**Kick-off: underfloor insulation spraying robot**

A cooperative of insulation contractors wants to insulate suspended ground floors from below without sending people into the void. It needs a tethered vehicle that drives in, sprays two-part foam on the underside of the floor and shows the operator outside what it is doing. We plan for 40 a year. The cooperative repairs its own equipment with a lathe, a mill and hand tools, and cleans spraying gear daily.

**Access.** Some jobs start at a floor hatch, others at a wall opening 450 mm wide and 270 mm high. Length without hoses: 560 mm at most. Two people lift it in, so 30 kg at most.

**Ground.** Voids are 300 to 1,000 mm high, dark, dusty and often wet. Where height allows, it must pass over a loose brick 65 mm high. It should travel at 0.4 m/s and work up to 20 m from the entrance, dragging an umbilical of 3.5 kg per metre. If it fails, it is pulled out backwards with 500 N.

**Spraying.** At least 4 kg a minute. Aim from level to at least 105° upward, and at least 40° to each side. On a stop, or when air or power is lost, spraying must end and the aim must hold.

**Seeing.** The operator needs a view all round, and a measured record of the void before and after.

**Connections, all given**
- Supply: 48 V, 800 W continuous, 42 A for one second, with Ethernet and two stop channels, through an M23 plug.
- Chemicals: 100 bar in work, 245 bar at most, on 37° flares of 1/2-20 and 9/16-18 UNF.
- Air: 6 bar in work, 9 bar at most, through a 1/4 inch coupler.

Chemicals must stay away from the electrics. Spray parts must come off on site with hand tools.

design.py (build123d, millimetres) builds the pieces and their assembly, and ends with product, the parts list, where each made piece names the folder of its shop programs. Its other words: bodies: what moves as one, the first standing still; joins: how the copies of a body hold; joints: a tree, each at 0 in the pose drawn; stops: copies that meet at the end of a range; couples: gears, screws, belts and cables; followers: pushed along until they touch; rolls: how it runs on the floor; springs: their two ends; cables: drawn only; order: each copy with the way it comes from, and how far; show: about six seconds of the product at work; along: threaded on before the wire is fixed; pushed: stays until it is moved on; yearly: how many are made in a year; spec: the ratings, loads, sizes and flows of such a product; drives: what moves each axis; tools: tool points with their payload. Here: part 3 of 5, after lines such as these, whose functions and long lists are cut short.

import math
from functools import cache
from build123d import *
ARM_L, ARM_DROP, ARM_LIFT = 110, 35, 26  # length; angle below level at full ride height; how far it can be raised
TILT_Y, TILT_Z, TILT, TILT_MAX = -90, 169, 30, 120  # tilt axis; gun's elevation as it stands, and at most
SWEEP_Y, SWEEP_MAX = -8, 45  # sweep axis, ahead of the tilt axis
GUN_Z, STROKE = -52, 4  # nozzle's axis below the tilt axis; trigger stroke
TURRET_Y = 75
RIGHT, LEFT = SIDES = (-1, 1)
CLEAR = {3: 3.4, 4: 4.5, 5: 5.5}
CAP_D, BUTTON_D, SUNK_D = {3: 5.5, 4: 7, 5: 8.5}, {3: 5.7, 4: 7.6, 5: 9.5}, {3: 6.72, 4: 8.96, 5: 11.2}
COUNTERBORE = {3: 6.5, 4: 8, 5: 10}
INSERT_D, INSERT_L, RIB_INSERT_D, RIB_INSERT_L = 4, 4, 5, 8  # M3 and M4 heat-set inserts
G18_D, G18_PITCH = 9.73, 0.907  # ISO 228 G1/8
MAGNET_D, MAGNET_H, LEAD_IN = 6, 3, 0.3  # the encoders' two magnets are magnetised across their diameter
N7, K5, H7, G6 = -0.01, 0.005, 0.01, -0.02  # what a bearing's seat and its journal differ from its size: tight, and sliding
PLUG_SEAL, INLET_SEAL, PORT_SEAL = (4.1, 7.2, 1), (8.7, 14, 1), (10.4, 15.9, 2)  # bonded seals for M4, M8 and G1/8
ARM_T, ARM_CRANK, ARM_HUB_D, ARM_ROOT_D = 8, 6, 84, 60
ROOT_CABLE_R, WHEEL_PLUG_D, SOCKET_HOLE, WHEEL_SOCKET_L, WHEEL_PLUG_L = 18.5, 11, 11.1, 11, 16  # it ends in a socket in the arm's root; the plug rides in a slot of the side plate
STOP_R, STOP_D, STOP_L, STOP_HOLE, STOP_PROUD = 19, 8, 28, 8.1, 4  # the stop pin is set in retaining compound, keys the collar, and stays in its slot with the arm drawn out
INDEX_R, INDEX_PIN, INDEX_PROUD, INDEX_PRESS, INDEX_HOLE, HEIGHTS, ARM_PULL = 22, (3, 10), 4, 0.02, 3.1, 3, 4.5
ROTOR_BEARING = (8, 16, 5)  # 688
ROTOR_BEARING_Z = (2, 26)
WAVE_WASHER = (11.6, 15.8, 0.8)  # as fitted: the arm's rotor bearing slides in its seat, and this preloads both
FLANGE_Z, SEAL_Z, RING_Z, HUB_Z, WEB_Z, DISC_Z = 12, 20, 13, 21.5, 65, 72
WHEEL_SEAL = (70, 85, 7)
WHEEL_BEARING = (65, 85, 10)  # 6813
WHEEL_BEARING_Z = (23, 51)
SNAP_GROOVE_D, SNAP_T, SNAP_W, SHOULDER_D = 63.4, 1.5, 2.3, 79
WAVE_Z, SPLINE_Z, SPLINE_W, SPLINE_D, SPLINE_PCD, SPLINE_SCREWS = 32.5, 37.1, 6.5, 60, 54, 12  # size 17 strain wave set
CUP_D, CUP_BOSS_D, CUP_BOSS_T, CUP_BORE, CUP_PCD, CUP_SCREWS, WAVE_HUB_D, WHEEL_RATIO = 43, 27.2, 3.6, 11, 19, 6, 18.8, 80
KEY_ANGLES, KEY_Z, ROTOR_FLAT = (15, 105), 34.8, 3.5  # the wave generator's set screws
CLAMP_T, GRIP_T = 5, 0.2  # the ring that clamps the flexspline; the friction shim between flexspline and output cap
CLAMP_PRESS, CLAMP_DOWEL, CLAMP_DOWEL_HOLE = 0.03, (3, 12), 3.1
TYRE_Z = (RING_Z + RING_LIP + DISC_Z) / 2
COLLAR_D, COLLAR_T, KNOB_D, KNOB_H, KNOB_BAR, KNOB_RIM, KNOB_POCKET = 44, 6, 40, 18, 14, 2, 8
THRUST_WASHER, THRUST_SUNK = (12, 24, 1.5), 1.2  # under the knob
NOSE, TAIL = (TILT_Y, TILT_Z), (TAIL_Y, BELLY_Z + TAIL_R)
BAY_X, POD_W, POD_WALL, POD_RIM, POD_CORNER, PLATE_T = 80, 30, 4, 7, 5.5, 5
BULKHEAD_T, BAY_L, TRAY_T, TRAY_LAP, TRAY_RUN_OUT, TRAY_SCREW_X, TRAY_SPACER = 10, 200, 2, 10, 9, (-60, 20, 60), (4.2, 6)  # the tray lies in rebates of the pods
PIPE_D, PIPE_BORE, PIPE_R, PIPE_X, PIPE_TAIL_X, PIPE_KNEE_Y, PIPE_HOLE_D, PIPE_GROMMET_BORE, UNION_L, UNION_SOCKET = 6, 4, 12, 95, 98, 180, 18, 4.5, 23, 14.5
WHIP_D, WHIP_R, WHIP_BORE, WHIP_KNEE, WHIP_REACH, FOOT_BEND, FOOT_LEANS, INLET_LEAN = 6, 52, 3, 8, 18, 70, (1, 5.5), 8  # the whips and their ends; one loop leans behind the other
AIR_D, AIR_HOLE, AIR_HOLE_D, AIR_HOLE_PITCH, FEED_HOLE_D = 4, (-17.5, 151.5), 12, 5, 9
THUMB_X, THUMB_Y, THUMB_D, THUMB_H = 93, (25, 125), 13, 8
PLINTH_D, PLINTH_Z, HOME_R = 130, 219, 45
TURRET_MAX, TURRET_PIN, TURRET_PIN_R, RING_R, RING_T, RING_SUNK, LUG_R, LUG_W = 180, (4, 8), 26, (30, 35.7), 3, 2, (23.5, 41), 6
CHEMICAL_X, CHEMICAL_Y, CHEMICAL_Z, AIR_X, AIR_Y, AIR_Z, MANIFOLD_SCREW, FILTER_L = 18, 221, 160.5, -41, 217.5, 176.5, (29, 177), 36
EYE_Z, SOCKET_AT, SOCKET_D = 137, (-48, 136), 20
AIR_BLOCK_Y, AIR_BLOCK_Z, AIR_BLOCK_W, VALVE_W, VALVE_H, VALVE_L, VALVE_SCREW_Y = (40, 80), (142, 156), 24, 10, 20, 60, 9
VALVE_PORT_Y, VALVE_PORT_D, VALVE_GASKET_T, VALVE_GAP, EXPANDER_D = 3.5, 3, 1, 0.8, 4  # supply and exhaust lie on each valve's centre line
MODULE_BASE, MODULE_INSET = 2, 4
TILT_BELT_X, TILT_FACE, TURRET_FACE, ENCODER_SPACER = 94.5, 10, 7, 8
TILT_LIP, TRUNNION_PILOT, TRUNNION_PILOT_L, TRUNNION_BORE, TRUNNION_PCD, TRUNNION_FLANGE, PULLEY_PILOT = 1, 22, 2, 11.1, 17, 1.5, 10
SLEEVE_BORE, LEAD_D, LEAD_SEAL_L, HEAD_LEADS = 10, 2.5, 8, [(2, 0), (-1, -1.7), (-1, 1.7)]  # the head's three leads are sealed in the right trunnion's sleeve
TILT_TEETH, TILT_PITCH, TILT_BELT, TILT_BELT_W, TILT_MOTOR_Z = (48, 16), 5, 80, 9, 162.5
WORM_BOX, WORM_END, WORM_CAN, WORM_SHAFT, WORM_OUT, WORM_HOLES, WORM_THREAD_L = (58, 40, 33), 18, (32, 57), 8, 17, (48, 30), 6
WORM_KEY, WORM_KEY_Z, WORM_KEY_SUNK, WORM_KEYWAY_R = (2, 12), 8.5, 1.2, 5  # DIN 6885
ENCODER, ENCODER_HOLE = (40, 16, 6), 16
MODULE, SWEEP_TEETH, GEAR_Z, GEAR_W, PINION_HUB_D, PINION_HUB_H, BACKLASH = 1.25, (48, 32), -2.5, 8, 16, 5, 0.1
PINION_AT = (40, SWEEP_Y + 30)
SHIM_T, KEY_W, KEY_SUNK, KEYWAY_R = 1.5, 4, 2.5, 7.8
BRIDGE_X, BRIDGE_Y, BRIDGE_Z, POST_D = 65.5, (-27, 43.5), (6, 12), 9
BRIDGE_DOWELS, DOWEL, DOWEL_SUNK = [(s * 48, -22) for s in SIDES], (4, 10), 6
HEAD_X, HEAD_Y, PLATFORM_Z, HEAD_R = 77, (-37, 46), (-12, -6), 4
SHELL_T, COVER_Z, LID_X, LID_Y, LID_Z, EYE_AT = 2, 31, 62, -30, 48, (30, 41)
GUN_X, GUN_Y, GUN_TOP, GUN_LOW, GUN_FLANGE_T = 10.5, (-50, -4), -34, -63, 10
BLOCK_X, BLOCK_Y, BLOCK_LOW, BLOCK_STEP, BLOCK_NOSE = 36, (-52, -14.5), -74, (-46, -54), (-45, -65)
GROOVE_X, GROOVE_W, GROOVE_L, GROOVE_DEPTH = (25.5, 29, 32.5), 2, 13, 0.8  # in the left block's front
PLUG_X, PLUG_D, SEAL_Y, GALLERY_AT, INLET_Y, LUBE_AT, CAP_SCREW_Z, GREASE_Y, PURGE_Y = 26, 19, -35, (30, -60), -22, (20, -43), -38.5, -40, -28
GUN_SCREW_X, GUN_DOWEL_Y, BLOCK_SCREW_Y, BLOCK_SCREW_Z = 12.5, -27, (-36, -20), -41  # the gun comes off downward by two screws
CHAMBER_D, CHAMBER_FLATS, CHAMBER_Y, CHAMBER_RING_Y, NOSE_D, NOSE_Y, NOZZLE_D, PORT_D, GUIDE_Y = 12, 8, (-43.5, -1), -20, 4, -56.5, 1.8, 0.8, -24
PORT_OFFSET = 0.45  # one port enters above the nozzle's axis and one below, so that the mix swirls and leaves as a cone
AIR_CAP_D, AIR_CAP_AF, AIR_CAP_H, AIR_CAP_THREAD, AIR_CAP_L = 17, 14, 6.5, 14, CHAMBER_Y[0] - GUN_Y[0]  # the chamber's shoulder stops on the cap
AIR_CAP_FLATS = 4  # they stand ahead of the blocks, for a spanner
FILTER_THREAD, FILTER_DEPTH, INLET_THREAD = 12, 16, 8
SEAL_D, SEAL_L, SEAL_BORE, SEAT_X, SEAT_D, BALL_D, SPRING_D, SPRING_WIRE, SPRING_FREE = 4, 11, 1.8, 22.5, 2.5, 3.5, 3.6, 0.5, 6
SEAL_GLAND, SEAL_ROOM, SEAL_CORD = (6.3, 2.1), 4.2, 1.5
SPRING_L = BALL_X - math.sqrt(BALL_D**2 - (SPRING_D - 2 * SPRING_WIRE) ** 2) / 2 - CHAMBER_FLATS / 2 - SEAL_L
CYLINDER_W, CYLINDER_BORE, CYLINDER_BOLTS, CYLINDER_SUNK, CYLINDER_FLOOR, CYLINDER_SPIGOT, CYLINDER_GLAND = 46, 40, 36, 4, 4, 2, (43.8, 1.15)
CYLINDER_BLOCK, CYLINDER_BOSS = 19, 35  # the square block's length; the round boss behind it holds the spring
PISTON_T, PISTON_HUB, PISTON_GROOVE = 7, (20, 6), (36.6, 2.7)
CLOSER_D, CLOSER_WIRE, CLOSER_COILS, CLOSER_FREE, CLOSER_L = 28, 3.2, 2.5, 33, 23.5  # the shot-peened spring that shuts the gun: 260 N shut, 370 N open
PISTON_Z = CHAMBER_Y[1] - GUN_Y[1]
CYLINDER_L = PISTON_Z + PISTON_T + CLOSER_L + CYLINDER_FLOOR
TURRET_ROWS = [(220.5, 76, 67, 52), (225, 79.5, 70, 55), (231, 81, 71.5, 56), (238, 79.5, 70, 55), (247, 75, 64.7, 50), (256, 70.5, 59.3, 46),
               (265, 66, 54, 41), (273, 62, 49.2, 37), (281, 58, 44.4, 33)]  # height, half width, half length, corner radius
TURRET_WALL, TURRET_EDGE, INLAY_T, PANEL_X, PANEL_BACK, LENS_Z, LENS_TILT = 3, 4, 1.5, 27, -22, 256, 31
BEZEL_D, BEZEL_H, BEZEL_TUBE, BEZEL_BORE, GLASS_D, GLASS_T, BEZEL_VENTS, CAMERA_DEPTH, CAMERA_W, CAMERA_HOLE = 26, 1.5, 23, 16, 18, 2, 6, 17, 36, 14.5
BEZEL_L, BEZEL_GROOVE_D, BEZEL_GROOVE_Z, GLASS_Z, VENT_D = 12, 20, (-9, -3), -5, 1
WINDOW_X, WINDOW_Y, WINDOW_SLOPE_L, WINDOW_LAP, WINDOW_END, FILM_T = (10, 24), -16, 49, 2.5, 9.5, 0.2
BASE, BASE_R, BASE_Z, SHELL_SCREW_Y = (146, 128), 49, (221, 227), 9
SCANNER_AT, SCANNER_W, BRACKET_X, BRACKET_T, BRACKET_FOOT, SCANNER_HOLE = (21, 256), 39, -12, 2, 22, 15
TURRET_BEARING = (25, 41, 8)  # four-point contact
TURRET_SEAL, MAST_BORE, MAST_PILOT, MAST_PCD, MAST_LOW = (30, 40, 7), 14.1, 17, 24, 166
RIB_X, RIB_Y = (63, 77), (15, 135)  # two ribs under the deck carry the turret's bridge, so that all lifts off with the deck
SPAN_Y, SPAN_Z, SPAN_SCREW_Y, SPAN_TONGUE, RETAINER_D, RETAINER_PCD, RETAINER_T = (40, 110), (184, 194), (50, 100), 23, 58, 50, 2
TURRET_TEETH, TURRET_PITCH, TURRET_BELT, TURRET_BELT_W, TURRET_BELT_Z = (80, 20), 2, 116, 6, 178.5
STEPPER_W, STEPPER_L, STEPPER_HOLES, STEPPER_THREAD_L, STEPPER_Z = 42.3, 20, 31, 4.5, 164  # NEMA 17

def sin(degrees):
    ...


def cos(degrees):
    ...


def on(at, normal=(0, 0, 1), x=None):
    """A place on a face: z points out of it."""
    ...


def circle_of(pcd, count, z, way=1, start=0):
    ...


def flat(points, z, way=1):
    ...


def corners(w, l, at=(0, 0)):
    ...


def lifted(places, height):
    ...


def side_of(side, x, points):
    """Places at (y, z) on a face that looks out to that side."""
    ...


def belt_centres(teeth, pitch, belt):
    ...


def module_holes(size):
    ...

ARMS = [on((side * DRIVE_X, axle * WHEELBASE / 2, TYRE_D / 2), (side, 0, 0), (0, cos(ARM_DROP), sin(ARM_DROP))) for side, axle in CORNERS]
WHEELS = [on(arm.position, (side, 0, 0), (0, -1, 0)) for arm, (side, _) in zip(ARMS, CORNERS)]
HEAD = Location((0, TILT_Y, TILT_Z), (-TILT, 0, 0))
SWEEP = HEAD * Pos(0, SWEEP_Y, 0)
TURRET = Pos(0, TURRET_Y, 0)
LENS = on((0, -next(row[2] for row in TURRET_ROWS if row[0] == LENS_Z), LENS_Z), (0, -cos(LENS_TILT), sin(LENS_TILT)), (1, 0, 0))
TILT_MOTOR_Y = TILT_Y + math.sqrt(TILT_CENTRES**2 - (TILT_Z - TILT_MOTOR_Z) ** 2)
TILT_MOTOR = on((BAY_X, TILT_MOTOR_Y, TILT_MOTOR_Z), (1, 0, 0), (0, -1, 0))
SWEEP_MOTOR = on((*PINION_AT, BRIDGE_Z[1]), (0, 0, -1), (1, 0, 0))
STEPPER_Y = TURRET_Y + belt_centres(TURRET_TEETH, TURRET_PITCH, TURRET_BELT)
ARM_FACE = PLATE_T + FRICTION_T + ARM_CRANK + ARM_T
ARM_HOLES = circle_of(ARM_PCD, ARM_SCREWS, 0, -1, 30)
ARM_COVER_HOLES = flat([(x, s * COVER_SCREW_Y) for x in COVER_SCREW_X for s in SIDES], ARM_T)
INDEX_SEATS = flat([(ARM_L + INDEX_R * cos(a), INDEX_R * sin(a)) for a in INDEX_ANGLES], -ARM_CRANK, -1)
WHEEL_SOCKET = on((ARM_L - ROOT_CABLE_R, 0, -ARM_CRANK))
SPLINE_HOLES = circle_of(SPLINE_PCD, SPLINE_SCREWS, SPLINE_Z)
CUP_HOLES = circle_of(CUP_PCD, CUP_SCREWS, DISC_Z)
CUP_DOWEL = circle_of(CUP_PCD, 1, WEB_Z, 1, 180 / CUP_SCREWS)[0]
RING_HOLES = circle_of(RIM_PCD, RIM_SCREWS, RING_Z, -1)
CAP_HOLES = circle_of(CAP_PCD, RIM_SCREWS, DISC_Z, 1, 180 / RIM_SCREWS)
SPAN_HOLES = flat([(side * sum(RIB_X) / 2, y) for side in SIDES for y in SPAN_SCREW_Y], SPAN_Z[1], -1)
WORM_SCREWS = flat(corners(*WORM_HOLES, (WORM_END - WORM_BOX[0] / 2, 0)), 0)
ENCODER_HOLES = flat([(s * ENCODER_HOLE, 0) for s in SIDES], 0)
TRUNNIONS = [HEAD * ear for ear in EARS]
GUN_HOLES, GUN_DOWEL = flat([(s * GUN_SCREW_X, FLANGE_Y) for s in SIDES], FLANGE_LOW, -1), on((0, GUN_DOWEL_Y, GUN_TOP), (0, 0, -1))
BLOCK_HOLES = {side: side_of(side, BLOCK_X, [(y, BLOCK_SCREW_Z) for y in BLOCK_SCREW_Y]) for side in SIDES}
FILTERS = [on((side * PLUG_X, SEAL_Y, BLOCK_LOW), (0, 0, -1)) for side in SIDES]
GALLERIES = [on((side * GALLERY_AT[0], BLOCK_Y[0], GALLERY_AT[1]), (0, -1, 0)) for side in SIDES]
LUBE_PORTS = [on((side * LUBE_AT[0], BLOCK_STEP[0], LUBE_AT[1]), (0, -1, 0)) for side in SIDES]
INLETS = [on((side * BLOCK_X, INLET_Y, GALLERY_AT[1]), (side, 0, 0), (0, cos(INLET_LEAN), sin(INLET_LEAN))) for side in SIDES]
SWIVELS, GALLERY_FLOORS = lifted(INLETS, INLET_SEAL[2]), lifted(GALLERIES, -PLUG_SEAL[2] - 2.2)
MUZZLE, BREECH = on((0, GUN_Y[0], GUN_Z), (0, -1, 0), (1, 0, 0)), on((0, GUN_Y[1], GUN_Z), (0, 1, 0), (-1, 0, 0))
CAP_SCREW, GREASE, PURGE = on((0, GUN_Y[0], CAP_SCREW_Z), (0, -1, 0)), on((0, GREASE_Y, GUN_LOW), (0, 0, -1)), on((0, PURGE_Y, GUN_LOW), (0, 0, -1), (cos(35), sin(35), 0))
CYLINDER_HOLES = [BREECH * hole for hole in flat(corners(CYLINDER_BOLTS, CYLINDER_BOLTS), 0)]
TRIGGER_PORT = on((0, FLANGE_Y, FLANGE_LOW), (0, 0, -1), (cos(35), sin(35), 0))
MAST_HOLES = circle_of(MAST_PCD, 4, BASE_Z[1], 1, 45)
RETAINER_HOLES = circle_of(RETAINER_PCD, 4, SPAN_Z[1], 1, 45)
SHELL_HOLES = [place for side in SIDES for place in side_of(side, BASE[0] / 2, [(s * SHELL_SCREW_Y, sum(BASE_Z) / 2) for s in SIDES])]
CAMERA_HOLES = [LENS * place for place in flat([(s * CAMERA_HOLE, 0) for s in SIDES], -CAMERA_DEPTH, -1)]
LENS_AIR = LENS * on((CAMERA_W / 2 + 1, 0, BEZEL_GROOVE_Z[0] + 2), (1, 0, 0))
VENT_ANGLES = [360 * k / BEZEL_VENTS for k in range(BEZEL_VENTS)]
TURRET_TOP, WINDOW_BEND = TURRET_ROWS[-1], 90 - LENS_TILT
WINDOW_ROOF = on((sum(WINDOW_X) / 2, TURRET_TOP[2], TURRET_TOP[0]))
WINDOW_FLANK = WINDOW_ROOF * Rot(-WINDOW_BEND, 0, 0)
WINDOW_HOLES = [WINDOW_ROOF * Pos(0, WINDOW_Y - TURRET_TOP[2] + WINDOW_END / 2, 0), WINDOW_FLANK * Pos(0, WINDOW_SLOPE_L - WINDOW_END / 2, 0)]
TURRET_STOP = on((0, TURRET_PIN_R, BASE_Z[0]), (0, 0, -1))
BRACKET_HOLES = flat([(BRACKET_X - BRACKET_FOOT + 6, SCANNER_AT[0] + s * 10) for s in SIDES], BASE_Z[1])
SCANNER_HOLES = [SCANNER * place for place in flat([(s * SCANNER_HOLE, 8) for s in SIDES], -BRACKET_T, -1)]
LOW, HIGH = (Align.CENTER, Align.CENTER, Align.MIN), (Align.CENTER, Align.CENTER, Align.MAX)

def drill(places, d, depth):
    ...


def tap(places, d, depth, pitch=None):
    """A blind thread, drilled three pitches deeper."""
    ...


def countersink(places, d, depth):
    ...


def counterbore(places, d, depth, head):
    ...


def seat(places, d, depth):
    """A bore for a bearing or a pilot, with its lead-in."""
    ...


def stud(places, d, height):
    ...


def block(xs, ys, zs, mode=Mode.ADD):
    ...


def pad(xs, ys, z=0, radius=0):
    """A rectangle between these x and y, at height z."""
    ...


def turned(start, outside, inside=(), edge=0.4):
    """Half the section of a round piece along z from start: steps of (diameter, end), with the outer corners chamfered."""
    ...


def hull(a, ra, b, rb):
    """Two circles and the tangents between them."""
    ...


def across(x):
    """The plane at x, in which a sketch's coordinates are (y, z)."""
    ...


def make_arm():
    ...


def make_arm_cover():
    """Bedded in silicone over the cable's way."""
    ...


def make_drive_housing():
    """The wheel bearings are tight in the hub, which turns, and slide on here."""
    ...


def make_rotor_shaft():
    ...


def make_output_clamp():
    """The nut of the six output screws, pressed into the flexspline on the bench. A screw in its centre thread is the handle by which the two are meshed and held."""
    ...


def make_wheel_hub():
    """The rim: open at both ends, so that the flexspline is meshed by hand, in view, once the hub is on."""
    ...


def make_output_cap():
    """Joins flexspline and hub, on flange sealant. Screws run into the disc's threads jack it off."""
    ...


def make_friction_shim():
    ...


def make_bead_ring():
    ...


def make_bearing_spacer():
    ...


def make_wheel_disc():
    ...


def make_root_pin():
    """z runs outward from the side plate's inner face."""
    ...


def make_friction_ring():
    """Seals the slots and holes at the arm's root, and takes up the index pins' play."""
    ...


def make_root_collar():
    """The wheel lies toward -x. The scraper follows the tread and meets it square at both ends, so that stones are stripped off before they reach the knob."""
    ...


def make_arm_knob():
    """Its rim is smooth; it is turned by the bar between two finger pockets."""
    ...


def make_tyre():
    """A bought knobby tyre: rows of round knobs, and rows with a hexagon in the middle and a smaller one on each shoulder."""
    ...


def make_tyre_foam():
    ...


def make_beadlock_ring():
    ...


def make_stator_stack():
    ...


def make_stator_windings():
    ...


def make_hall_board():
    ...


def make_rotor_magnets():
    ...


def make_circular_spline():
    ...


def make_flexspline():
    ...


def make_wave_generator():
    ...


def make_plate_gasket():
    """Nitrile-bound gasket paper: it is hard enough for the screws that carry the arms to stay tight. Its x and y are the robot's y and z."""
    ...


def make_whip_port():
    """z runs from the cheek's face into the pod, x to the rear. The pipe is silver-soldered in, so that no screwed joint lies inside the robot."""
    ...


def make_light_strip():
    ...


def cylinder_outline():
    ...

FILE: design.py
def make_gun_body():
    front, back = GUN_Y
    flange, spigot = back - GUN_FLANGE_T, BREECH * Pos(0, 0, CYLINDER_SPIGOT)
    with BuildPart() as body:
        block((-GUN_X, GUN_X), (front, flange), (GUN_LOW, GUN_TOP))
        extrude(BREECH * cylinder_outline(), amount=-GUN_FLANGE_T)
        stud([BREECH], CYLINDER_BORE - 0.05, CYLINDER_SPIGOT)
        seat([spigot], CHAMBER_D, back - front + CYLINDER_SPIGOT)
        drill([MUZZLE], AIR_CAP_THREAD - 1, GUIDE_Y - front)  # purge air flows round the chamber here
        drill([MUZZLE], AIR_CAP_THREAD, AIR_CAP_L + 1)
        drill(side_of(LEFT, GUN_X, [(SEAL_Y, GUN_Z)]), SEAL_D, 2 * GUN_X)
        drill(side_of(LEFT, GUN_X, [(y, BLOCK_SCREW_Z) for y in BLOCK_SCREW_Y]), 4, 2 * GUN_X)
        drill(CYLINDER_HOLES, 4, GUN_FLANGE_T)
        drill(GUN_HOLES, CLEAR[4], CYLINDER_W)
        drill([GUN_DOWEL * Rot(180, 0, 0)], DOWEL[0], DOWEL[1] - DOWEL_SUNK + 1)
        tap([TRIGGER_PORT], 5, 4)
        drill([TRIGGER_PORT], 4.2, 9)
        drill([spigot * Pos(0, -16, 0)], 2.5, GUN_FLANGE_T / 2 + CYLINDER_SPIGOT)  # trigger air to the piston's front
        tap([CAP_SCREW], 4, 7)  # blind
        drill([GREASE], 4, GUN_Z - GUN_LOW - 4)
        drill([PURGE], 5, GUN_Z - GUN_LOW - 4)
    return body.part

def side_block(side):
    k, (front, back) = side > 0, BLOCK_Y
    inner = side_of(-side, -GUN_X, [(SEAL_Y, GUN_Z)])
    with BuildPart() as part:
        with BuildSketch(across(side * GUN_X)) as outline:
            Polygon((BLOCK_NOSE[0], BLOCK_LOW), (back, BLOCK_LOW), (back, GUN_TOP), (BLOCK_STEP[0], GUN_TOP), BLOCK_STEP, (front, BLOCK_STEP[1]),
                    (front, BLOCK_NOSE[1]), align=None)
            fillet(outline.vertices().sort_by_distance((*BLOCK_STEP, 0))[0], 3.5)  # round for the cutter
        extrude(amount=side * (BLOCK_X - GUN_X))
        counterbore(BLOCK_HOLES[side], 4, BLOCK_X - GUN_X, 8.5)
        drill(inner, SEAL_ROOM, SEAT_X - GUN_X)
        drill(inner, *SEAL_GLAND)
        drill(inner, SEAT_D, PLUG_X - GUN_X + 1.5)  # the check ball's seat
        drill([FILTERS[k]], FILTER_THREAD, 8.5)  # M12 x 1
        drill([FILTERS[k]], FILTER_THREAD - 1, FILTER_DEPTH)
        drill([FILTERS[k]], SEAT_D - 0.5, GUN_Z - BLOCK_LOW)
        tap([INLETS[k]], INLET_THREAD, 6.5, 1)
        drill([GALLERIES[k]], 3.3, INLET_Y - front)
        drill([GALLERY_FLOORS[k]], 4, 6)
        drill([GALLERIES[k]], COUNTERBORE[4], PLUG_SEAL[2] + 2.2)  # its plug seats on a bonded seal
        tap([LUBE_PORTS[k]], 3, 5)  # blind
        if side == LEFT:
            with BuildSketch(Plane.XZ.offset(-BLOCK_STEP[0])):
                with Locations(*[(x, GUN_TOP) for x in GROOVE_X]):
                    SlotCenterToCenter(2 * GROOVE_L, GROOVE_W, rotation=90)
            extrude(amount=-GROOVE_DEPTH, mode=Mode.SUBTRACT)
    return part.part


def make_left_block():
    return side_block(LEFT)


def make_right_block():
    return side_block(RIGHT)


def make_mix_chamber():
    """z runs forward from the gun body's front face. The ports meet the side seals when the trigger has pulled it back."""
    z = lambda y: GUN_Y[0] - y
    d, shoulder, tail = CHAMBER_D - 0.04, z(CHAMBER_Y[0]), z(CHAMBER_Y[1])
    steps = [(5, tail - 1.6), (3.7, tail), (d, z(CHAMBER_RING_Y) - 1.05), (d - 2.4, z(CHAMBER_RING_Y) + 1.05), (d, shoulder), (NOSE_D - 0.04, z(NOSE_Y))]
    port = z(SEAL_Y) + STROKE
    with BuildPart() as chamber:
        revolve(turned(tail - 6.5, steps, edge=0.2), Axis.Z)
        for s in SIDES:
            block((s * CHAMBER_FLATS / 2, s * d), (-d, d), (z(PURGE_Y), shoulder), Mode.SUBTRACT)
        drill([Pos(0, 0, z(NOSE_Y))], NOZZLE_D, z(NOSE_Y) - port + 1)
        drill([on((s * CHAMBER_FLATS / 2, s * PORT_OFFSET, port), (s, 0, 0)) for s in SIDES], PORT_D, CHAMBER_FLATS / 2)
    return chamber.part


def make_air_cap():
    outside = [(AIR_CAP_THREAD, -1.6), (AIR_CAP_THREAD - 1.4, 0), (AIR_CAP_D, AIR_CAP_H)]
    with BuildPart() as cap:
        revolve(turned(-AIR_CAP_L, outside, [(NOSE_D + 0.1, AIR_CAP_H - 2), (NOSE_D + 2, AIR_CAP_H)], 0.3), Axis.Z)
        for s in SIDES:
            block((-AIR_CAP_D, AIR_CAP_D), (s * AIR_CAP_AF / 2, s * AIR_CAP_D), (AIR_CAP_H - AIR_CAP_FLATS, AIR_CAP_H), Mode.SUBTRACT)
    return cap.part


def make_side_seal():
    """z runs outward from the mix chamber's flank. The face is lapped and its edges left sharp: its land of 1.08 covers the 0.8 port as that slides across."""
    with BuildPart() as seal:
        revolve(turned(0, [(SEAL_D - 0.04, SEAL_L)], [(SEAL_BORE, SEAL_L)], 0), Axis.Z)
        chamfer(seal.edges().group_by(Axis.Z)[-1], 0.2)
    return seal.part


def make_seal_spring():
    return ring(SPRING_D - 2 * SPRING_WIRE, SPRING_D, SPRING_L)


def make_trigger_cylinder():
    """z runs back from the gun's flange. Air ahead of the piston opens the gun; without air the spring behind it shuts the gun."""
    mouth = [on((0, 0, 0), (0, 0, -1))]
    with BuildPart() as body:
        extrude(cylinder_outline(), amount=CYLINDER_BLOCK)
        stud([Pos()], CYLINDER_BOSS, CYLINDER_L)
        drill(mouth, *CYLINDER_GLAND)
        seat(lifted(mouth, -CYLINDER_GLAND[1]), CYLINDER_BORE, PISTON_Z + PISTON_T + STROKE - CYLINDER_GLAND[1])
        drill(mouth, CLOSER_D + 2, CYLINDER_L - CYLINDER_FLOOR)
        drill(mouth, 2, CYLINDER_L)  # vent
        counterbore(flat(corners(CYLINDER_BOLTS, CYLINDER_BOLTS), CYLINDER_BLOCK), 4, CYLINDER_BLOCK, CYLINDER_SUNK)
    return body.part


def make_trigger_piston():
    """Screwed on the mix chamber's tail; the groove takes a 36 x 2 O-ring."""
    d, middle, back = CYLINDER_BORE - 0.1, PISTON_Z + PISTON_T / 2, PISTON_Z + PISTON_T
    steps = [(d, middle - PISTON_GROOVE[1] / 2), (PISTON_GROOVE[0], middle + PISTON_GROOVE[1] / 2), (d, back), (PISTON_HUB[0], back + PISTON_HUB[1])]
    with BuildPart() as piston:
        revolve(turned(PISTON_Z, steps, edge=0.2), Axis.Z)
        tap([on((0, 0, PISTON_Z), (0, 0, -1))], 5, 7.5)
    return piston.part


def make_trigger_spring():
    return ring(CLOSER_D - 2 * CLOSER_WIRE, CLOSER_D, CLOSER_L)


# ================================================================ turret
def make_turret_bridge():
    low, top = SPAN_Z
    axis = [TURRET * Pos(0, 0, top)]
    with BuildPart() as bridge:
        with BuildSketch(Plane.XY.offset(low)) as outline:
            add(pad((-RIB_X[1], RIB_X[1]), SPAN_Y, 0, 4))
            add(pad((-SPAN_TONGUE, SPAN_TONGUE), (TURRET_Y, STEPPER_Y + SPAN_TONGUE), 0, 4))
            fillet([v for v in outline.vertices() if abs(v.Y - SPAN_Y[1]) < 0.01 and abs(v.X) < RIB_X[0]], 8)
            for s in SIDES:
                add(pad((s * 36, s * 68), (SPAN_Y[0] + 16, SPAN_Y[1] - 16), 0, 7), mode=Mode.SUBTRACT)
            with Locations(*corners(STEPPER_HOLES, STEPPER_HOLES, (0, STEPPER_Y))):  # slots that tighten the belt
                SlotOverall(CLEAR[3] + 2, CLEAR[3], rotation=90, mode=Mode.SUBTRACT)
        extrude(amount=top - low)
        seat(axis, TURRET_BEARING[1] + N7, TURRET_BEARING[2])
        drill(axis, TURRET_BEARING[1] - 4, top - low)
        drill([Pos(0, STEPPER_Y, top)], 10, top - low)
        drill([TURRET * hole for hole in RETAINER_HOLES], 3, top - low)
        counterbore(lifted(SPAN_HOLES, top - low), 4, top - low, 4.5)
    return bridge.part


def make_bearing_retainer():
    with BuildPart() as retainer:
        stud([Pos(0, 0, SPAN_Z[1])], RETAINER_D, RETAINER_T)
        drill([Pos(0, 0, SPAN_Z[1] + RETAINER_T)], TURRET_BEARING[1] - 4, RETAINER_T)
        drill(lifted(RETAINER_HOLES, RETAINER_T), CLEAR[3], RETAINER_T)
    return retainer.part


def make_stop_ring():
    with BuildPart() as stop:
        with BuildSketch(Plane.XY.offset(PLINTH_Z - RING_SUNK)):
            Circle(RING_R[1])
            Circle(RING_R[0], mode=Mode.SUBTRACT)
            add(pad((-LUG_W / 2, LUG_W / 2), (-LUG_R[1], -LUG_R[0]), 0, 1))
        extrude(amount=RING_T)
    return stop.part


def make_turret_spindle():
    steps = [(TURRET_BEARING[0] + K5, SPAN_Z[1]), (TURRET_SEAL[0], BASE_Z[0]), (MAST_PILOT - 0.03, BASE_Z[0] + 3)]
    with BuildPart() as spindle:
        revolve(turned(MAST_LOW, steps, [(MAST_BORE, BASE_Z[0] + 3)], 0.5), Axis.Z)
        tap(lifted(MAST_HOLES, BASE_Z[0] - BASE_Z[1]), 3, 7)
    return spindle.part


def make_turret_base():
    low, top = BASE_Z
    with BuildPart() as base:
        extrude(pad((-BASE[0] / 2, BASE[0] / 2), (-BASE[1] / 2, BASE[1] / 2), low, BASE_R), amount=top - low)
        extrude(pad((-42, 42), (-46, -20), top, 10), amount=-4, mode=Mode.SUBTRACT)  # room under the camera
        seat([on((0, 0, low), (0, 0, -1))], MAST_PILOT, top - low)
        countersink(MAST_HOLES, 3, top - low)
        drill(BRACKET_HOLES, 3, top - low)
        drill([on((0, HOME_R, low), (0, 0, -1))], MAGNET_D + 0.1, MAGNET_H)
        drill([TURRET_STOP], TURRET_PIN[0], top - low)
        tap(SHELL_HOLES, 3, 7.5)
    return base.part


@cache
def turret_skin(less):
    """The turret's outer form, or what lies less inside it."""
    with BuildPart() as skin:
        for k, (z, x, y, r) in enumerate(TURRET_ROWS):
            inset = less / cos(LENS_TILT)
            drop = less if k == len(TURRET_ROWS) - 1 else 0
            with BuildSketch(Plane.XY.offset(z - drop)):
                RectangleRounded(2 * (x - inset + drop / 2), 2 * (y - inset + drop * 0.6), r - inset + drop / 2)
        loft()
        fillet(skin.faces().sort_by(Axis.Z)[-1].edges(), TURRET_EDGE - less / 2)
    return skin.part


def inlay(xs, ys, zs, more=0):
    """The room that a panel let into the shell takes, more wider all round."""
    with BuildPart() as room:
        block(*((a - more, b + more) for a, b in (xs, ys, zs)))
        add(turret_skin(INLAY_T), mode=Mode.SUBTRACT)
    return room.part


PANEL_ZONE = ((-PANEL_X, PANEL_X), (-BASE[1], PANEL_BACK), (PLINTH_Z, TURRET_ROWS[-1][0] + 5))


def window_strip(inner, outer, short=0, narrow=0):
    """A band over the turret's roof and back, between those depths under the skin; so much shorter at each end and narrower at each side."""
    def edge(depth):
        corner = WINDOW_ROOF * Pos(0, -depth * math.tan(math.radians(WINDOW_BEND / 2)), -depth)
        places = (WINDOW_ROOF * Pos(0, WINDOW_Y - TURRET_TOP[2] + short, -depth), corner, WINDOW_FLANK * Pos(0, WINDOW_SLOPE_L - short, -depth))
        return [(place.position.Y, place.position.Z) for place in places]

    with BuildPart() as strip:
        with BuildSketch(across(WINDOW_X[0] + narrow)) as section:
            Polygon(*edge(inner), *edge(outer)[::-1], align=None)
            for depth in (inner, outer):
                if depth < TURRET_EDGE:
                    fillet(section.vertices().sort_by_distance((*edge(depth)[1], 0))[0], TURRET_EDGE - depth)
        extrude(amount=WINDOW_X[1] - WINDOW_X[0] - 2 * narrow)
    return strip.part


def make_turret_shell():
    with BuildPart() as room:
        add(turret_skin(TURRET_WALL))
        block((-BASE[0], BASE[0]), (-BASE[0], BASE[0]), (0, BASE_Z[1]), Mode.SUBTRACT)
        with Locations(LENS * Pos(0, 0, -CAMERA_DEPTH)):  # the camera's boss
            Box(CAMERA_W + 2, BEZEL_TUBE + 4, 2 * CAMERA_DEPTH, align=LOW, mode=Mode.SUBTRACT)
    with BuildPart() as shell:
        add(turret_skin(0))
        add(room.part, mode=Mode.SUBTRACT)
        extrude(pad((-BASE[0] / 2 - 0.2, BASE[0] / 2 + 0.2), (-BASE[1] / 2 - 0.2, BASE[1] / 2 + 0.2), PLINTH_Z, BASE_R), amount=BASE_Z[1] + 0.5 - PLINTH_Z, mode=Mode.SUBTRACT)
        add(inlay(*PANEL_ZONE, 0.2), mode=Mode.SUBTRACT)
        stud(lifted(WINDOW_HOLES, -INLAY_T - INSERT_L - 3), 2 * INSERT_D, INSERT_L + 3)
        add(window_strip(INLAY_T, -2, -0.2, -0.2), mode=Mode.SUBTRACT)
        add(window_strip(TURRET_WALL + 2, -1, WINDOW_END, WINDOW_LAP), mode=Mode.SUBTRACT)
        drill(lifted(WINDOW_HOLES, -INLAY_T), INSERT_D, INSERT_L + 1.5)
        drill([LENS], BEZEL_TUBE + 0.2, CAMERA_DEPTH)
        drill(CAMERA_HOLES, INSERT_D, INSERT_L + 2)
        drill([LENS_AIR], 4.2, CAMERA_W / 2)  # the air tube is sealed in here, and opens into the bezel's groove
        counterbore(lifted(SHELL_HOLES, 9), 3, 9, 5.5)
    return shell.part


def make_camera_panel():
    with BuildPart() as panel:
        add(turret_skin(0))
        add(inlay(*PANEL_ZONE), mode=Mode.INTERSECT)
        drill([LENS * Pos(0, 0, 2)], BEZEL_TUBE + 0.2, 6)
        drill([LENS * Pos(0, 0, 2)], BEZEL_D + 0.4, 2.2)
    return panel.part


def make_scanner_window():
    """Cast optical acrylic, the black grade that passes 905 nm, bent hot. Two screws hold it, so that it can be changed."""
    with BuildPart() as window:
        add(window_strip(INLAY_T, 0))
        drill(WINDOW_HOLES, CLEAR[3], INLAY_T)
    return window.part


def make_lens_bezel():
    """The glass is glued in from behind and shuts the camera off. Air from the groove blows across its face from six sides."""
    outside = [(BEZEL_TUBE, BEZEL_GROOVE_Z[0]), (BEZEL_GROOVE_D, BEZEL_GROOVE_Z[1]), (BEZEL_TUBE, 0), (BEZEL_D, BEZEL_H)]
    with BuildPart() as bezel:
        revolve(turned(-BEZEL_L, outside, [(GLASS_D + 0.1, GLASS_Z), (BEZEL_BORE, BEZEL_GROOVE_Z[1] + 1), (BEZEL_GROOVE_D, BEZEL_H)], 0.3), Axis.Z)
        drill([on((BEZEL_GROOVE_D / 2 * cos(a), BEZEL_GROOVE_D / 2 * sin(a), GLASS_Z + VENT_D), (cos(a), sin(a), 0)) for a in VENT_ANGLES], VENT_D, 3)
    return bezel.part


def make_scanner_bracket():
    foot, top, t = BASE_Z[1], SCANNER_AT[1] + 14, BRACKET_T
    with BuildPart() as bracket:
        with BuildSketch(Plane.XZ.offset(-SCANNER_AT[0])) as angle:
            Polygon((BRACKET_X - BRACKET_FOOT, foot), (BRACKET_X, foot), (BRACKET_X, top), (BRACKET_X - t, top), (BRACKET_X - t, foot + t),
                    (BRACKET_X - BRACKET_FOOT, foot + t), align=None)
            for corner, radius in (((BRACKET_X, foot), 2 * t), ((BRACKET_X - t, foot + t), t)):
                fillet(angle.vertices().sort_by_distance((*corner, 0))[0], radius)
        extrude(amount=SCANNER_W / 2, both=True)
        drill(lifted(BRACKET_HOLES, t) + SCANNER_HOLES, CLEAR[3], t)
    return bracket.part


# ================================================================ bought parts, drawn simply
def hexagon(places, af, height, mode=Mode.ADD):
    with BuildSketch(*places) as sketch:
        RegularPolygon(af / 2, 6, major_radius=False)
    extrude(sketch.sketch, amount=height, mode=mode)


@cache
def ring(bore, outside, height):
    with BuildPart() as part:
        revolve(turned(0, [(outside, height)], [(bore, height)], 0), Axis.Z)
    return part.part


@cache
def pin(d, length, edge=0.2):
    with BuildPart() as part:
        revolve(turned(0, [(d, length)], edge=edge), Axis.Z)
    return part.part


@cache
def screw(kind, d, length):
    """kind: cap (ISO 4762), button (ISO 7380), sunk (ISO 10642) or set (ISO 4026)."""
    tip = [(0, -length), (0.38 * d, -length), (d / 2, 0.12 * d - length)]
    head = {"cap": lambda: [(d / 2, 0), (CAP_D[d] / 2, 0), (CAP_D[d] / 2, 0.9 * d), (CAP_D[d] / 2 - 0.1 * d, d), (0, d)],
            "button": lambda: [(d / 2, 0), (BUTTON_D[d] / 2, 0), (BUTTON_D[d] / 2, 0.1 * d), (0.72 * d, 0.38 * d), (0.4 * d, 0.55 * d), (0, 0.55 * d)],
            "sunk": lambda: [(d / 2, (d - SUNK_D[d]) / 2), (SUNK_D[d] / 2, 0), (0, 0)],
            "set": lambda: [(d / 2, 0), (0, 0)]}[kind]()
    with BuildPart() as part:
        with BuildSketch(Plane.XZ):
            Polygon(*tip, *head, align=None)
        revolve(axis=Axis.Z)
        hexagon([Pos(0, 0, head[-1][1])], {"cap": 0.8, "set": 0.5}.get(kind, 0.62) * d, -0.42 * d, Mode.SUBTRACT)
    return part.part


@cache
def race(size, outer):
    """One ring of a sealed ball bearing; the outer one carries the seals, and the balls, which run in the inner one's groove."""
    bore, outside, width = size
    split, track = bore + 0.32 * (outside - bore), 0.1 * (outside - bore)
    ends = (0.35 * width, 0.65 * width, width)
    with BuildPart() as part:
        if outer:
            revolve(turned(0, [(outside, width)], list(zip((split + 0.5, split - track + 0.1, split + 0.5), ends)), 0.3), Axis.Z)
        else:
            revolve(turned(0, list(zip((split, split - track, split), (ends[0] - 0.04, ends[1] + 0.04, width))), [(bore, width)], 0.3), Axis.Z)
    return part.part


@cache
def lip_seal(size):
    r, outside, w = size[0] / 2, size[1] / 2, size[2]
    with BuildPart() as seal:
        with BuildSketch(Plane.XZ):
            Polygon((r + 1.5, 0), (outside, 0), (outside, w), (outside - 1.5, w), (outside - 1.5, 2), (r + 2.3, 2), (r + 2.3, w - 0.5), (r + 1.5, w - 0.5),
                    (r, w - 2), (r + 1.3, 2), align=None)
        revolve(axis=Axis.Z)
    return seal.part


@cache
def snap_ring(groove, wide, thick):
    with BuildPart() as clip:
        add(ring(groove, groove + 2 * wide, thick))
        block((-1.6, 1.6), (-groove, 0), (0, thick), Mode.SUBTRACT)
    return clip.part


@cache
def o_ring(bore, cord):
    with BuildPart() as part:
        Torus((bore + cord) / 2, cord / 2)
    return part.part


@cache
def heat_insert(d, outside, length):
    with BuildPart() as insert:
        revolve(turned(-length, [(outside, 0)], [(d, 0)], 0), Axis.Z)
    return insert.part


def make_check_ball():
    with BuildPart() as ball:
        Sphere(BALL_D / 2)
    return ball.part


@cache
def key(width, length):
    """Lies along z, and stands out along x."""
    with BuildPart() as part:
        with BuildSketch(across(0)):
            SlotOverall(length, width, rotation=90)
        extrude(amount=width)
    return part.part


def make_worm_gearbox():
    length, width, height = WORM_BOX
    with BuildPart() as gearbox:
        extrude(pad((WORM_END - length, WORM_END), (-width / 2, width / 2), 0, 3), amount=-height)
        stud([Pos()], 13, 1)
        drill([Pos(0, 0, 1)], WORM_SHAFT + 0.1, height - 2)
        drill(WORM_SCREWS, 4, WORM_THREAD_L)
    return gearbox.part


WORM_TAIL = on((WORM_END - WORM_BOX[0] - WORM_CAN[1], 0, -WORM_BOX[2] / 2), (-1, 0, 0), (0, 0, 1))


def make_worm_motor():
    with BuildPart() as motor:
        stud([WORM_TAIL * Pos(0, 0, -WORM_CAN[1])], *WORM_CAN)
        stud([WORM_TAIL], 12, 2)
        with Locations(WORM_TAIL * Pos(10, 0, 0)):
            Box(5, 9, 2.5, align=LOW)  # plug
    return motor.part


WORM_KEY_SEAT = Pos(WORM_SHAFT / 2 - WORM_KEY_SUNK, 0, WORM_KEY_Z)


def make_worm_shaft():
    with BuildPart() as shaft:
        revolve(turned(4 - WORM_BOX[2], [(WORM_SHAFT, WORM_OUT)]), Axis.Z)
        add(WORM_KEY_SEAT * key(*WORM_KEY), mode=Mode.SUBTRACT)
    return shaft.part


BELT_FORMS = {5: (0.57, 1.17, 1.94, 1.5), 2: (0.25, 0.38, 0.72, 0.58)}  # by pitch: land inside and back outside the pitch line, tooth's height and half width


def belt_frame(teeth, pitch, belt):
    """Radii, centre distance, lean of the runs, and where the first grooves of the two pulleys lie."""
    big, small = (n * pitch / (2 * math.pi) for n in teeth)
    centres = belt_centres(teeth, pitch, belt)
    lean = math.asin((big - small) / centres)
    return big, small, centres, lean, (90 - math.degrees(lean), 90 - math.degrees(lean - centres * math.cos(lean) / small))


def timing_belt(teeth, pitch, belt, width):
    """Round its two pulleys: the large one at the origin, the small one along x."""
    big, small, centres, lean, _ = belt_frame(teeth, pitch, belt)
    land, back, height, half = BELT_FORMS[pitch]
    run, wrap = centres * math.cos(lean), small * (math.pi - 2 * lean)

    def point(s, out):
        s %= belt * pitch
        if s < run:
            return (big + out) * math.sin(lean) + s * math.cos(lean), (big + out) * math.cos(lean) - s * math.sin(lean)
        if s < run + wrap:
            t = math.pi / 2 - lean - (s - run) / small
            return centres + (small + out) * math.cos(t), (small + out) * math.sin(t)
        s -= run + wrap
        if s < run:
            return centres + (small + out) * math.sin(lean) - s * math.cos(lean), -(small + out) * math.cos(lean) - s * math.sin(lean)
        t = lean - math.pi / 2 - (s - run) / big
        return (big + out) * math.cos(t), (big + out) * math.sin(t)

    tooth = ((-half, 0), (-half / 2, height), (half / 2, height), (half, 0))
    with BuildPart() as part:
        with BuildSketch():
            add(hull((0, 0), big + back, (centres, 0), small + back))
            Polygon(*[point(k * pitch + u, -land - h) for k in range(belt) for u, h in tooth][::-1], align=None, mode=Mode.SUBTRACT)
        extrude(amount=width / 2, both=True)
    return part.part


def pulley(teeth, pitch, face, bore, phase=0, flanges=SIDES, hub=None, holes=(), keyed=False):
    """Centred on its teeth, with flanges on those sides; hub: (diameter, length) below, with a set screw along x; a keyway lies opposite."""
    land, _, height, half = BELT_FORMS[pitch]
    r = teeth * pitch / (2 * math.pi) - land
    with BuildPart() as part:
        with BuildSketch():
            Circle(r)
            with PolarLocations(r, teeth, phase):
                Polygon((0.2, half + 0.1), (-height - 0.1, half / 2 + 0.1), (-height - 0.1, -half / 2 - 0.1), (0.2, -half - 0.1), align=None, mode=Mode.SUBTRACT)
        extrude(amount=face / 2, both=True)
        if flanges:
            stud([Pos(0, 0, s * (face + 1) / 2 - 0.5) for s in flanges], 2 * r + 3.5, 1)
        if hub:
            stud([Pos(0, 0, -face / 2 - 1 - hub[1])], *hub)
            drill([on((hub[0] / 2, 0, -face / 2 - 1 - hub[1] / 2), (1, 0, 0))], 3, hub[0] / 2)
        drill([Pos(0, 0, 2 * face)], bore, 4 * face + 10)
        if keyed:
            block((-WORM_KEYWAY_R, 0), (-WORM_KEY[0] / 2, WORM_KEY[0] / 2), (-2 * face, 2 * face), Mode.SUBTRACT)
        if holes:
            drill(lifted(holes, face), CLEAR[3], 2 * face)
    return part.part


def make_stepper():
    with BuildPart() as motor:
        with BuildSketch() as square:
            Rectangle(STEPPER_W, STEPPER_W)
            chamfer(square.vertices(), 4.5)
        extrude(amount=-STEPPER_L)
        stud([Pos()], 22, 2)
        drill([Pos(0, 0, 2)], 5.1, STEPPER_L)
        drill(flat(corners(STEPPER_HOLES, STEPPER_HOLES), 0), 3, STEPPER_THREAD_L)
        block((-STEPPER_W / 2 - 4, 0.1 - STEPPER_W / 2), (-8, 8), (2 - STEPPER_L, 8 - STEPPER_L))  # plug
    return motor.part


def make_stepper_shaft():
    with BuildPart() as shaft:
        revolve(turned(3 - STEPPER_L, [(5, 22)], edge=0.3), Axis.Z)
        block((2, 5), (-5, 5), (3, 22), Mode.SUBTRACT)
    return shaft.part


@cache
def module(size):
    """A cased electronic unit on a base plate with two fixing holes; its plugs stand in two rows on top."""
    w, l, h = size
    with BuildPart() as part:
        extrude(pad((-w / 2, w / 2), (-l / 2, l / 2), 0, 2), amount=MODULE_BASE)
        block((-w / 2, w / 2), (2 * MODULE_INSET - l / 2, l / 2 - 2 * MODULE_INSET), (MODULE_BASE, h - 3))
        with Locations((0, 0, h - 3)), GridLocations(w / 3, l - 4 * MODULE_INSET - 8, 3, 2):
            Box(w / 3 - 2, 6, 3, align=LOW)
        drill(flat(module_holes(size), MODULE_BASE), 3.2, MODULE_BASE)
    return part.part


def make_encoder():
    w, l, h = ENCODER
    with BuildPart() as encoder:
        extrude(pad((-w / 2, w / 2), (-l / 2, l / 2), 0, 3), amount=2)
        block((-10, 10), (-l / 2, l / 2), (2, h))
        drill(lifted(ENCODER_HOLES, 2), 3.2, 2)
    return encoder.part


@cache
def fitting(thread, length, af, height, body, bore):
    """A straight fitting: its thread points to -z, then a hexagon and a round body."""
    with BuildPart() as part:
        revolve(turned(-length, [(thread, 0), (body, height)], edge=0.3), Axis.Z)
        hexagon([Pos()], af, 5)
        drill([Pos(0, 0, height)], bore, height + length)
    return part.part


def knee(axis, bend):
    """The place in an elbow from which its outlet points along z."""
    return on((0, 0, axis), (sin(bend), 0, cos(bend)), (0, 1, 0))


@cache
def elbow(thread, length, af, axis, reach, body, bore, bend=90):
    """An elbow whose outlet is bent toward x."""
    with BuildPart() as part:
        revolve(turned(-length, [(thread, 0), (body, axis + body / 2)], edge=0.3), Axis.Z)
        hexagon([Pos()], af, 2.5)
        stud([knee(axis, bend)], body - 0.6, reach)
        drill([Pos(0, 0, axis + bore / 2)], bore, axis + length + bore / 2)
        drill(lifted([knee(axis, bend)], reach), bore - 0.2, reach)
    return part.part


def whip_end(bend):
    return elbow(INLET_THREAD, 6, 13, WHIP_KNEE, WHIP_REACH, 9, WHIP_BORE, bend)


def make_pipe_union():
    mouth = [Pos(0, 0, UNION_L)]
    with BuildPart() as union:
        add(fitting(G18_D, 8, 14, UNION_L, 11, PIPE_BORE))
        hexagon(lifted(mouth, -2), 14, -10)  # the nut over its ferrules
        drill(mouth, PIPE_D, UNION_SOCKET)
    return union.part


def make_breather():
    with BuildPart() as plug:
        revolve(turned(-8, [(8, 0), (11, 7)], [(4, 5), (0, 7)]), Axis.Z)
        hexagon([Pos()], 12, 3)
    return plug.part


def make_grease_nipple():
    with BuildPart() as nipple:
        revolve(turned(-4, [(4, 0), (4.5, 4), (6.5, 7)], edge=0.3), Axis.Z)
        hexagon([Pos()], 7, 2.5)
    return nipple.part


def make_filter_plug():
    with BuildPart() as plug:
        revolve(turned(-FILTER_DEPTH, [(7, -7), (FILTER_THREAD, 0), (PLUG_D, 1.5)], [(4, -7), (0, 1.5)], 0.3), Axis.Z)  # its PTFE tip seals round the pocket's outlet
        drill([on((3.5, 0, 4.5 - FILTER_DEPTH), (1, 0, 0))], 3, 7)  # windows under the screen
        hexagon([Pos(0, 0, 1.5)], 4, -4, Mode.SUBTRACT)
    return plug.part


VALVE_STEM = on((9, 0, 15), (1, 0, 0))


@cache
def ball_valve(flare):
    """A block valve with a 37 degree flare inlet of that thread diameter; the lever lies toward x."""
    with BuildPart() as valve:
        revolve(turned(-8, [(G18_D, 0), (16, 3)], edge=0.3), Axis.Z)
        extrude(pad((-9, 9), (-9, 9), 3, 2), amount=24)
        revolve(turned(27, [(flare, 37), (flare - 4, 40)], edge=1), Axis.Z)
        drill([VALVE_STEM], 7.1, 4)
        drill(lifted([VALVE_STEM], -2.4), 8.1, 1.6)
        drill([Pos(0, 0, 40)], 4, 48)
    return valve.part


def make_valve_lever():
    with BuildPart() as lever:
        with BuildSketch(across(12)):
            add(hull((0, 15), 6, (0, 34), 4))
        extrude(amount=5)
        stud(lifted([VALVE_STEM], -4), 7, 7)
        stud(lifted([VALVE_STEM], -4), 8, 1.5)  # the collar that keeps the stem in
    return lever.part


def make_solenoid_valve():
    with BuildPart() as valve:
        block((-VALVE_W / 2, VALVE_W / 2), (9 - VALVE_L / 2, VALVE_L / 2 + 9), (0, VALVE_H))
        stud([on((0, 9 - VALVE_L / 2, VALVE_H - 5), (0, -1, 0))], 8, 4)  # push-in work port
        drill(flat([(0, s * VALVE_PORT_Y) for s in SIDES], 0, -1), VALVE_PORT_D, 5)  # supply and exhaust
        drill(flat([(0, s * VALVE_SCREW_Y) for s in SIDES], VALVE_H), 3.2, VALVE_H)
    return valve.part


def make_air_filter():
    with BuildPart() as body:
        revolve(turned(-6, [(G18_D, 0), (18, FILTER_L)], [(4, FILTER_L - 7), (G18_D, FILTER_L)], 0.5), Axis.Z)
    return body.part


def make_regulator():
    with BuildPart() as regulator:
        revolve(turned(-4, [(5, 0), (10, 4), (17, 34), (11, 42)], [(2.5, 42)], 0.5), Axis.Z)
    return regulator.part


def make_eye_bolt():
    with BuildPart() as eye:
        with Locations((0, 0, 18)):
            Torus(14, 4, rotation=(90, 0, 0))
        revolve(turned(-13, [(8, 0), (20, 6)], edge=0.6), Axis.Z)
    return eye.part


def make_tether_socket():
    with BuildPart() as socket:
        revolve(turned(-BULKHEAD_T - 3, [(SOCKET_D, 0), (22, 14)], [(0, 6), (16, 14)]), Axis.Z)
        hexagon([Pos()], 24, 4)
    return socket.part


def make_tether_plug():
    with BuildPart() as plug:
        revolve(turned(6, [(16, 14), (26, 28), (21, 44), (15, 54)], edge=0.8), Axis.Z)
    return plug.part


@cache
def grommet(hole, bore, count=1):
    with BuildPart() as part:
        revolve(turned(-1.5, [(hole + 2, 0), (hole, POD_WALL), (hole + 2, POD_WALL + 1.5)]), Axis.Z)
        drill(flat([((k - (count - 1) / 2) * AIR_HOLE_PITCH, 0) for k in range(count)], POD_WALL + 1.5), bore, POD_WALL + 3)
    return part.part

def make_lead_seal():
    """The sleeve squeezes it shut round the leads."""
    with BuildPart() as seal:
        revolve(turned(-LEAD_SEAL_L, [(SLEEVE_BORE + 1, 0)]), Axis.Z)
        drill(flat(HEAD_LEADS, 0), LEAD_D, LEAD_SEAL_L)
    return seal.part


def make_thumb_screw():
    with BuildPart() as knob:
        revolve(turned(-10, [(4, 0), (THUMB_D, THUMB_H)], edge=0.6), Axis.Z)
        drill(circle_of(THUMB_D + 1, 8, THUMB_H), 3, THUMB_H - 2)
    return knob.part


def make_camera():
    """z points along its view, from the face that bears on the shell's boss."""
    front = CAMERA_DEPTH + GLASS_Z - GLASS_T - 0.5
    with BuildPart() as camera:
        block((-CAMERA_W / 2, CAMERA_W / 2), (-12, 12), (-2, 0))
        block((-10, 10), (-10, 10), (-9, -2))
        revolve(turned(0, [(12, 5), (14, front)], [(0, front - 1), (9, front)]), Axis.Z)  # M12 lens
        drill(flat([(s * CAMERA_HOLE, 0) for s in SIDES], 0), 3.2, 2)
    return camera.part


def make_front_camera():
    with BuildPart() as camera:
        stud([Pos(0, 0, -SHELL_T)], 6, SHELL_T)
        block((-5, 5), (-4, 4), (-SHELL_T - 6, -SHELL_T))
    return camera.part


def make_scanner():
    with BuildPart() as scanner:
        extrude(pad((-SCANNER_W / 2, SCANNER_W / 2), (-SCANNER_W / 2, SCANNER_W / 2), 0, 6), amount=22)
        revolve(turned(22, [(35, 35)], edge=1), Axis.Z)
        drill(flat([(s * SCANNER_HOLE, 8) for s in SIDES], 0, -1), 3, 7)
    return scanner.part


# ================================================================ where the bought parts sit
ROTORS = [arm * Rot(0, 0, KEY_ANGLES[0]) for arm in ARMS]
KNOB_Z = ARM_FACE + COLLAR_T - THRUST_SUNK + THRUST_WASHER[2]
ROTOR_END = SPLINE_Z + SPLINE_W
MESH = math.degrees(math.atan2(PINION_AT[1] - SWEEP_Y, PINION_AT[0]))
PINION_TURN = (MESH * (1 + SWEEP_TEETH[0] / SWEEP_TEETH[1]) + 180 + 180 / SWEEP_TEETH[1]) % (360 / SWEEP_TEETH[1]) - 360 / SWEEP_TEETH[1]
PINION = HEAD * Pos(*PINION_AT, 0) * Rot(0, 0, PINION_TURN + 180)
WORM_SHAFTS = [TILT_MOTOR * Rot(0, 0, 180), HEAD * SWEEP_MOTOR * Rot(0, 0, 180 - PINION_TURN)]
TILT_BELT_LEAN = math.degrees(math.atan2(TILT_MOTOR_Z - TILT_Z, TILT_MOTOR_Y - TILT_Y))
TILT_GROOVES, TURRET_GROOVES = belt_frame(TILT_TEETH, TILT_PITCH, TILT_BELT)[-1], belt_frame(TURRET_TEETH, TURRET_PITCH, TURRET_BELT)[-1]
TILT_PULLEY, TILT_PINION = TRUNNIONS[1] * Pos(0, 0, TILT_BELT_X - HEAD_X), TILT_MOTOR * Pos(0, 0, TILT_BELT_X - BAY_X)
TILT_HUB, TURRET_HUB, STEPPER_HUB = (18, 6), (33, 7), (16, 7)
STEPPER = Pos(0, STEPPER_Y, STEPPER_Z)
SWEEP_ENCODER = SWEEP * on((0, 0, BRIDGE_Z[1] + ENCODER_SPACER + 2), (0, 0, -1), (1, 0, 0))
TILT_SEATS = [on((side * (BAY_X + TILT_LIP), *NOSE), (side, 0, 0)) for side in SIDES]
HOME_SENSOR, SENSOR_L = TURRET * Pos(0, HOME_R, PLINTH_Z - 11), 10


def hub_screw(face, hub, tip, length):
    """Where a pulley's set screw stands whose tip bears at that radius."""
    return on((tip + length, 0, -face / 2 - 1 - hub[1] / 2), (1, 0, 0))


if __name__ == "__main__":
    cap, button, sunk, grub = (lambda d, length, kind=kind: screw(kind, d, length) for kind in ("cap", "button", "sunk", "set"))
    up = lambda z: Pos(0, 0, z)
    arm, arm_cover, housing, rotor_shaft, clamp, hub = make_arm(), make_arm_cover(), make_drive_housing(), make_rotor_shaft(), make_output_clamp(), make_wheel_hub()
    bead_ring, spacer, disc, tyre, foam = make_bead_ring(), make_bearing_spacer(), make_wheel_disc(), make_tyre(), make_tyre_foam()
    stack, windings, halls, magnets = make_stator_stack(), make_stator_windings(), make_hall_board(), make_rotor_magnets()
    spline, cup, generator, friction_shim, beadlock = make_circular_spline(), make_flexspline(), make_wave_generator(), make_friction_shim(), make_beadlock_ring()
    root_pin, friction_ring, collar, knob = make_root_pin(), make_friction_ring(), make_root_collar(), make_arm_knob()
    gearbox, motor, worm_shaft, encoder = make_worm_gearbox(), make_worm_motor(), make_worm_shaft(), make_encoder()
    strip, thumb_screw, lever, output_cap, valve = make_light_strip(), make_thumb_screw(), make_valve_lever(), make_output_cap(), make_solenoid_valve()
    side_seal, seal_spring, ball, filter_plug = make_side_seal(), make_seal_spring(), make_check_ball(), make_filter_plug()
    insert, magnet, plate_gasket, whip_port = heat_insert(3, INSERT_D, INSERT_L), pin(MAGNET_D, MAGNET_H, 0), make_plate_gasket(), make_whip_port()
    assembly = Compound(children=[
        *[place * arm for place in ARMS],  # Arm
        *[place * arm_cover for place in ARMS],  # Arm cover
        *[place * hole * button(3, 6) for place in ARMS for hole in ARM_COVER_HOLES],  # Arm cover screw
        *[place * hole * sunk(4, 16) for place in ARMS for hole in ARM_HOLES],  # Arm screw
        *[place * Pos(ARM_L + STOP_R, 0, ARM_T + STOP_PROUD - STOP_L) * pin(STOP_D, STOP_L) for place in ARMS],  # Stop pin
        *[place * hole * up(INDEX_PROUD - INDEX_PIN[1]) * pin(*INDEX_PIN) for place in ARMS for hole in INDEX_SEATS],  # Index pin
        *[place * WHEEL_SOCKET * pin(WHEEL_PLUG_D, WHEEL_SOCKET_L) for place in ARMS],  # Wheel socket
        *[place * WHEEL_SOCKET * up(-WHEEL_PLUG_L) * pin(WHEEL_PLUG_D, WHEEL_PLUG_L, 0.8) for place in ARMS],  # Wheel plug
        *[place * up(ROTOR_BEARING_Z[0] - WAVE_WASHER[2]) * ring(*WAVE_WASHER) for place in ARMS],  # Wave washer
        *[place * housing for place in ARMS],  # Drive housing
        *[place * stack for place in ARMS],  # Stator stack
        *[place * windings for place in ARMS],  # Stator windings
        *[place * halls for place in ARMS],  # Hall board
        *[place * up(z) * race(ROTOR_BEARING, True) for place in ARMS for z in ROTOR_BEARING_Z],  # Rotor bearing outer ring
        *[place * up(z) * race(ROTOR_BEARING, False) for place in ROTORS for z in ROTOR_BEARING_Z],  # Rotor bearing inner ring
        *[place * rotor_shaft for place in ROTORS],  # Rotor shaft
        *[place * magnets for place in ROTORS],  # Rotor magnets
        *[place * up(WAVE_Z - SHIM_T) * ring(8, 10.5, SHIM_T) for place in ROTORS],  # Rotor shim
        *[place * generator for place in ROTORS],  # Wave generator
        *[place * Rot(0, 0, a) * on((ROTOR_FLAT + 5, 0, KEY_Z), (1, 0, 0)) * grub(3, 5) for place in ROTORS for a in (0, 90)],  # Generator set screw
        *[place * up(ROTOR_END) * ring(4.3, 9, 0.8) for place in ROTORS],  # Rotor washer
        *[place * up(ROTOR_END + 0.8) * cap(4, 6) for place in ROTORS],  # Rotor end screw
        *[place * spline for place in ARMS],  # Circular spline
        *[place * hole * up(SPLINE_W) * cap(3, 12) for place in ARMS for hole in SPLINE_HOLES],  # Spline screw
        *[place * up(z) * race(WHEEL_BEARING, False) for place in ARMS for z in WHEEL_BEARING_Z],  # Wheel bearing inner ring
        *[place * up(z) * race(WHEEL_BEARING, True) for place in WHEELS for z in WHEEL_BEARING_Z],  # Wheel bearing outer ring
        *[place * up(WHEEL_BEARING_Z[1] + WHEEL_BEARING[2]) * snap_ring(SNAP_GROOVE_D, SNAP_W, SNAP_T) for place in ARMS],  # Snap ring
        *[place * spacer for place in WHEELS],  # Bearing spacer
        *[place * cup for place in WHEELS],  # Flexspline
        *[place * friction_shim for place in WHEELS],  # Friction shim
        *[place * clamp for place in WHEELS],  # Output clamp
        *[place * CUP_DOWEL * up(-CUP_BOSS_T - CLAMP_T) * pin(*CLAMP_DOWEL) for place in WHEELS],  # Clamp dowel
        *[place * hole * sunk(3, 16) for place in WHEELS for hole in CUP_HOLES],  # Output screw
        *[place * hub for place in WHEELS],  # Wheel hub
        *[place * output_cap for place in WHEELS],  # Output cap
        *[place * hole * sunk(3, 16) for place in WHEELS for hole in CAP_HOLES],  # Output cap screw
        *[place * bead_ring for place in WHEELS],  # Bead ring
        *[place * up(RING_Z) * lip_seal(WHEEL_SEAL) for place in WHEELS],  # Wheel seal
        *[place * hole * sunk(3, 16) for place in WHEELS for hole in RING_HOLES],  # Bead ring screw
        *[place * up(TYRE_Z) * tyre for place in WHEELS],  # Tyre
        *[place * up(TYRE_Z) * foam for place in WHEELS],  # Tyre foam
        *[place * up(TYRE_Z) * beadlock for place in WHEELS],  # Beadlock ring
        *[place * disc for place in WHEELS],  # Wheel disc
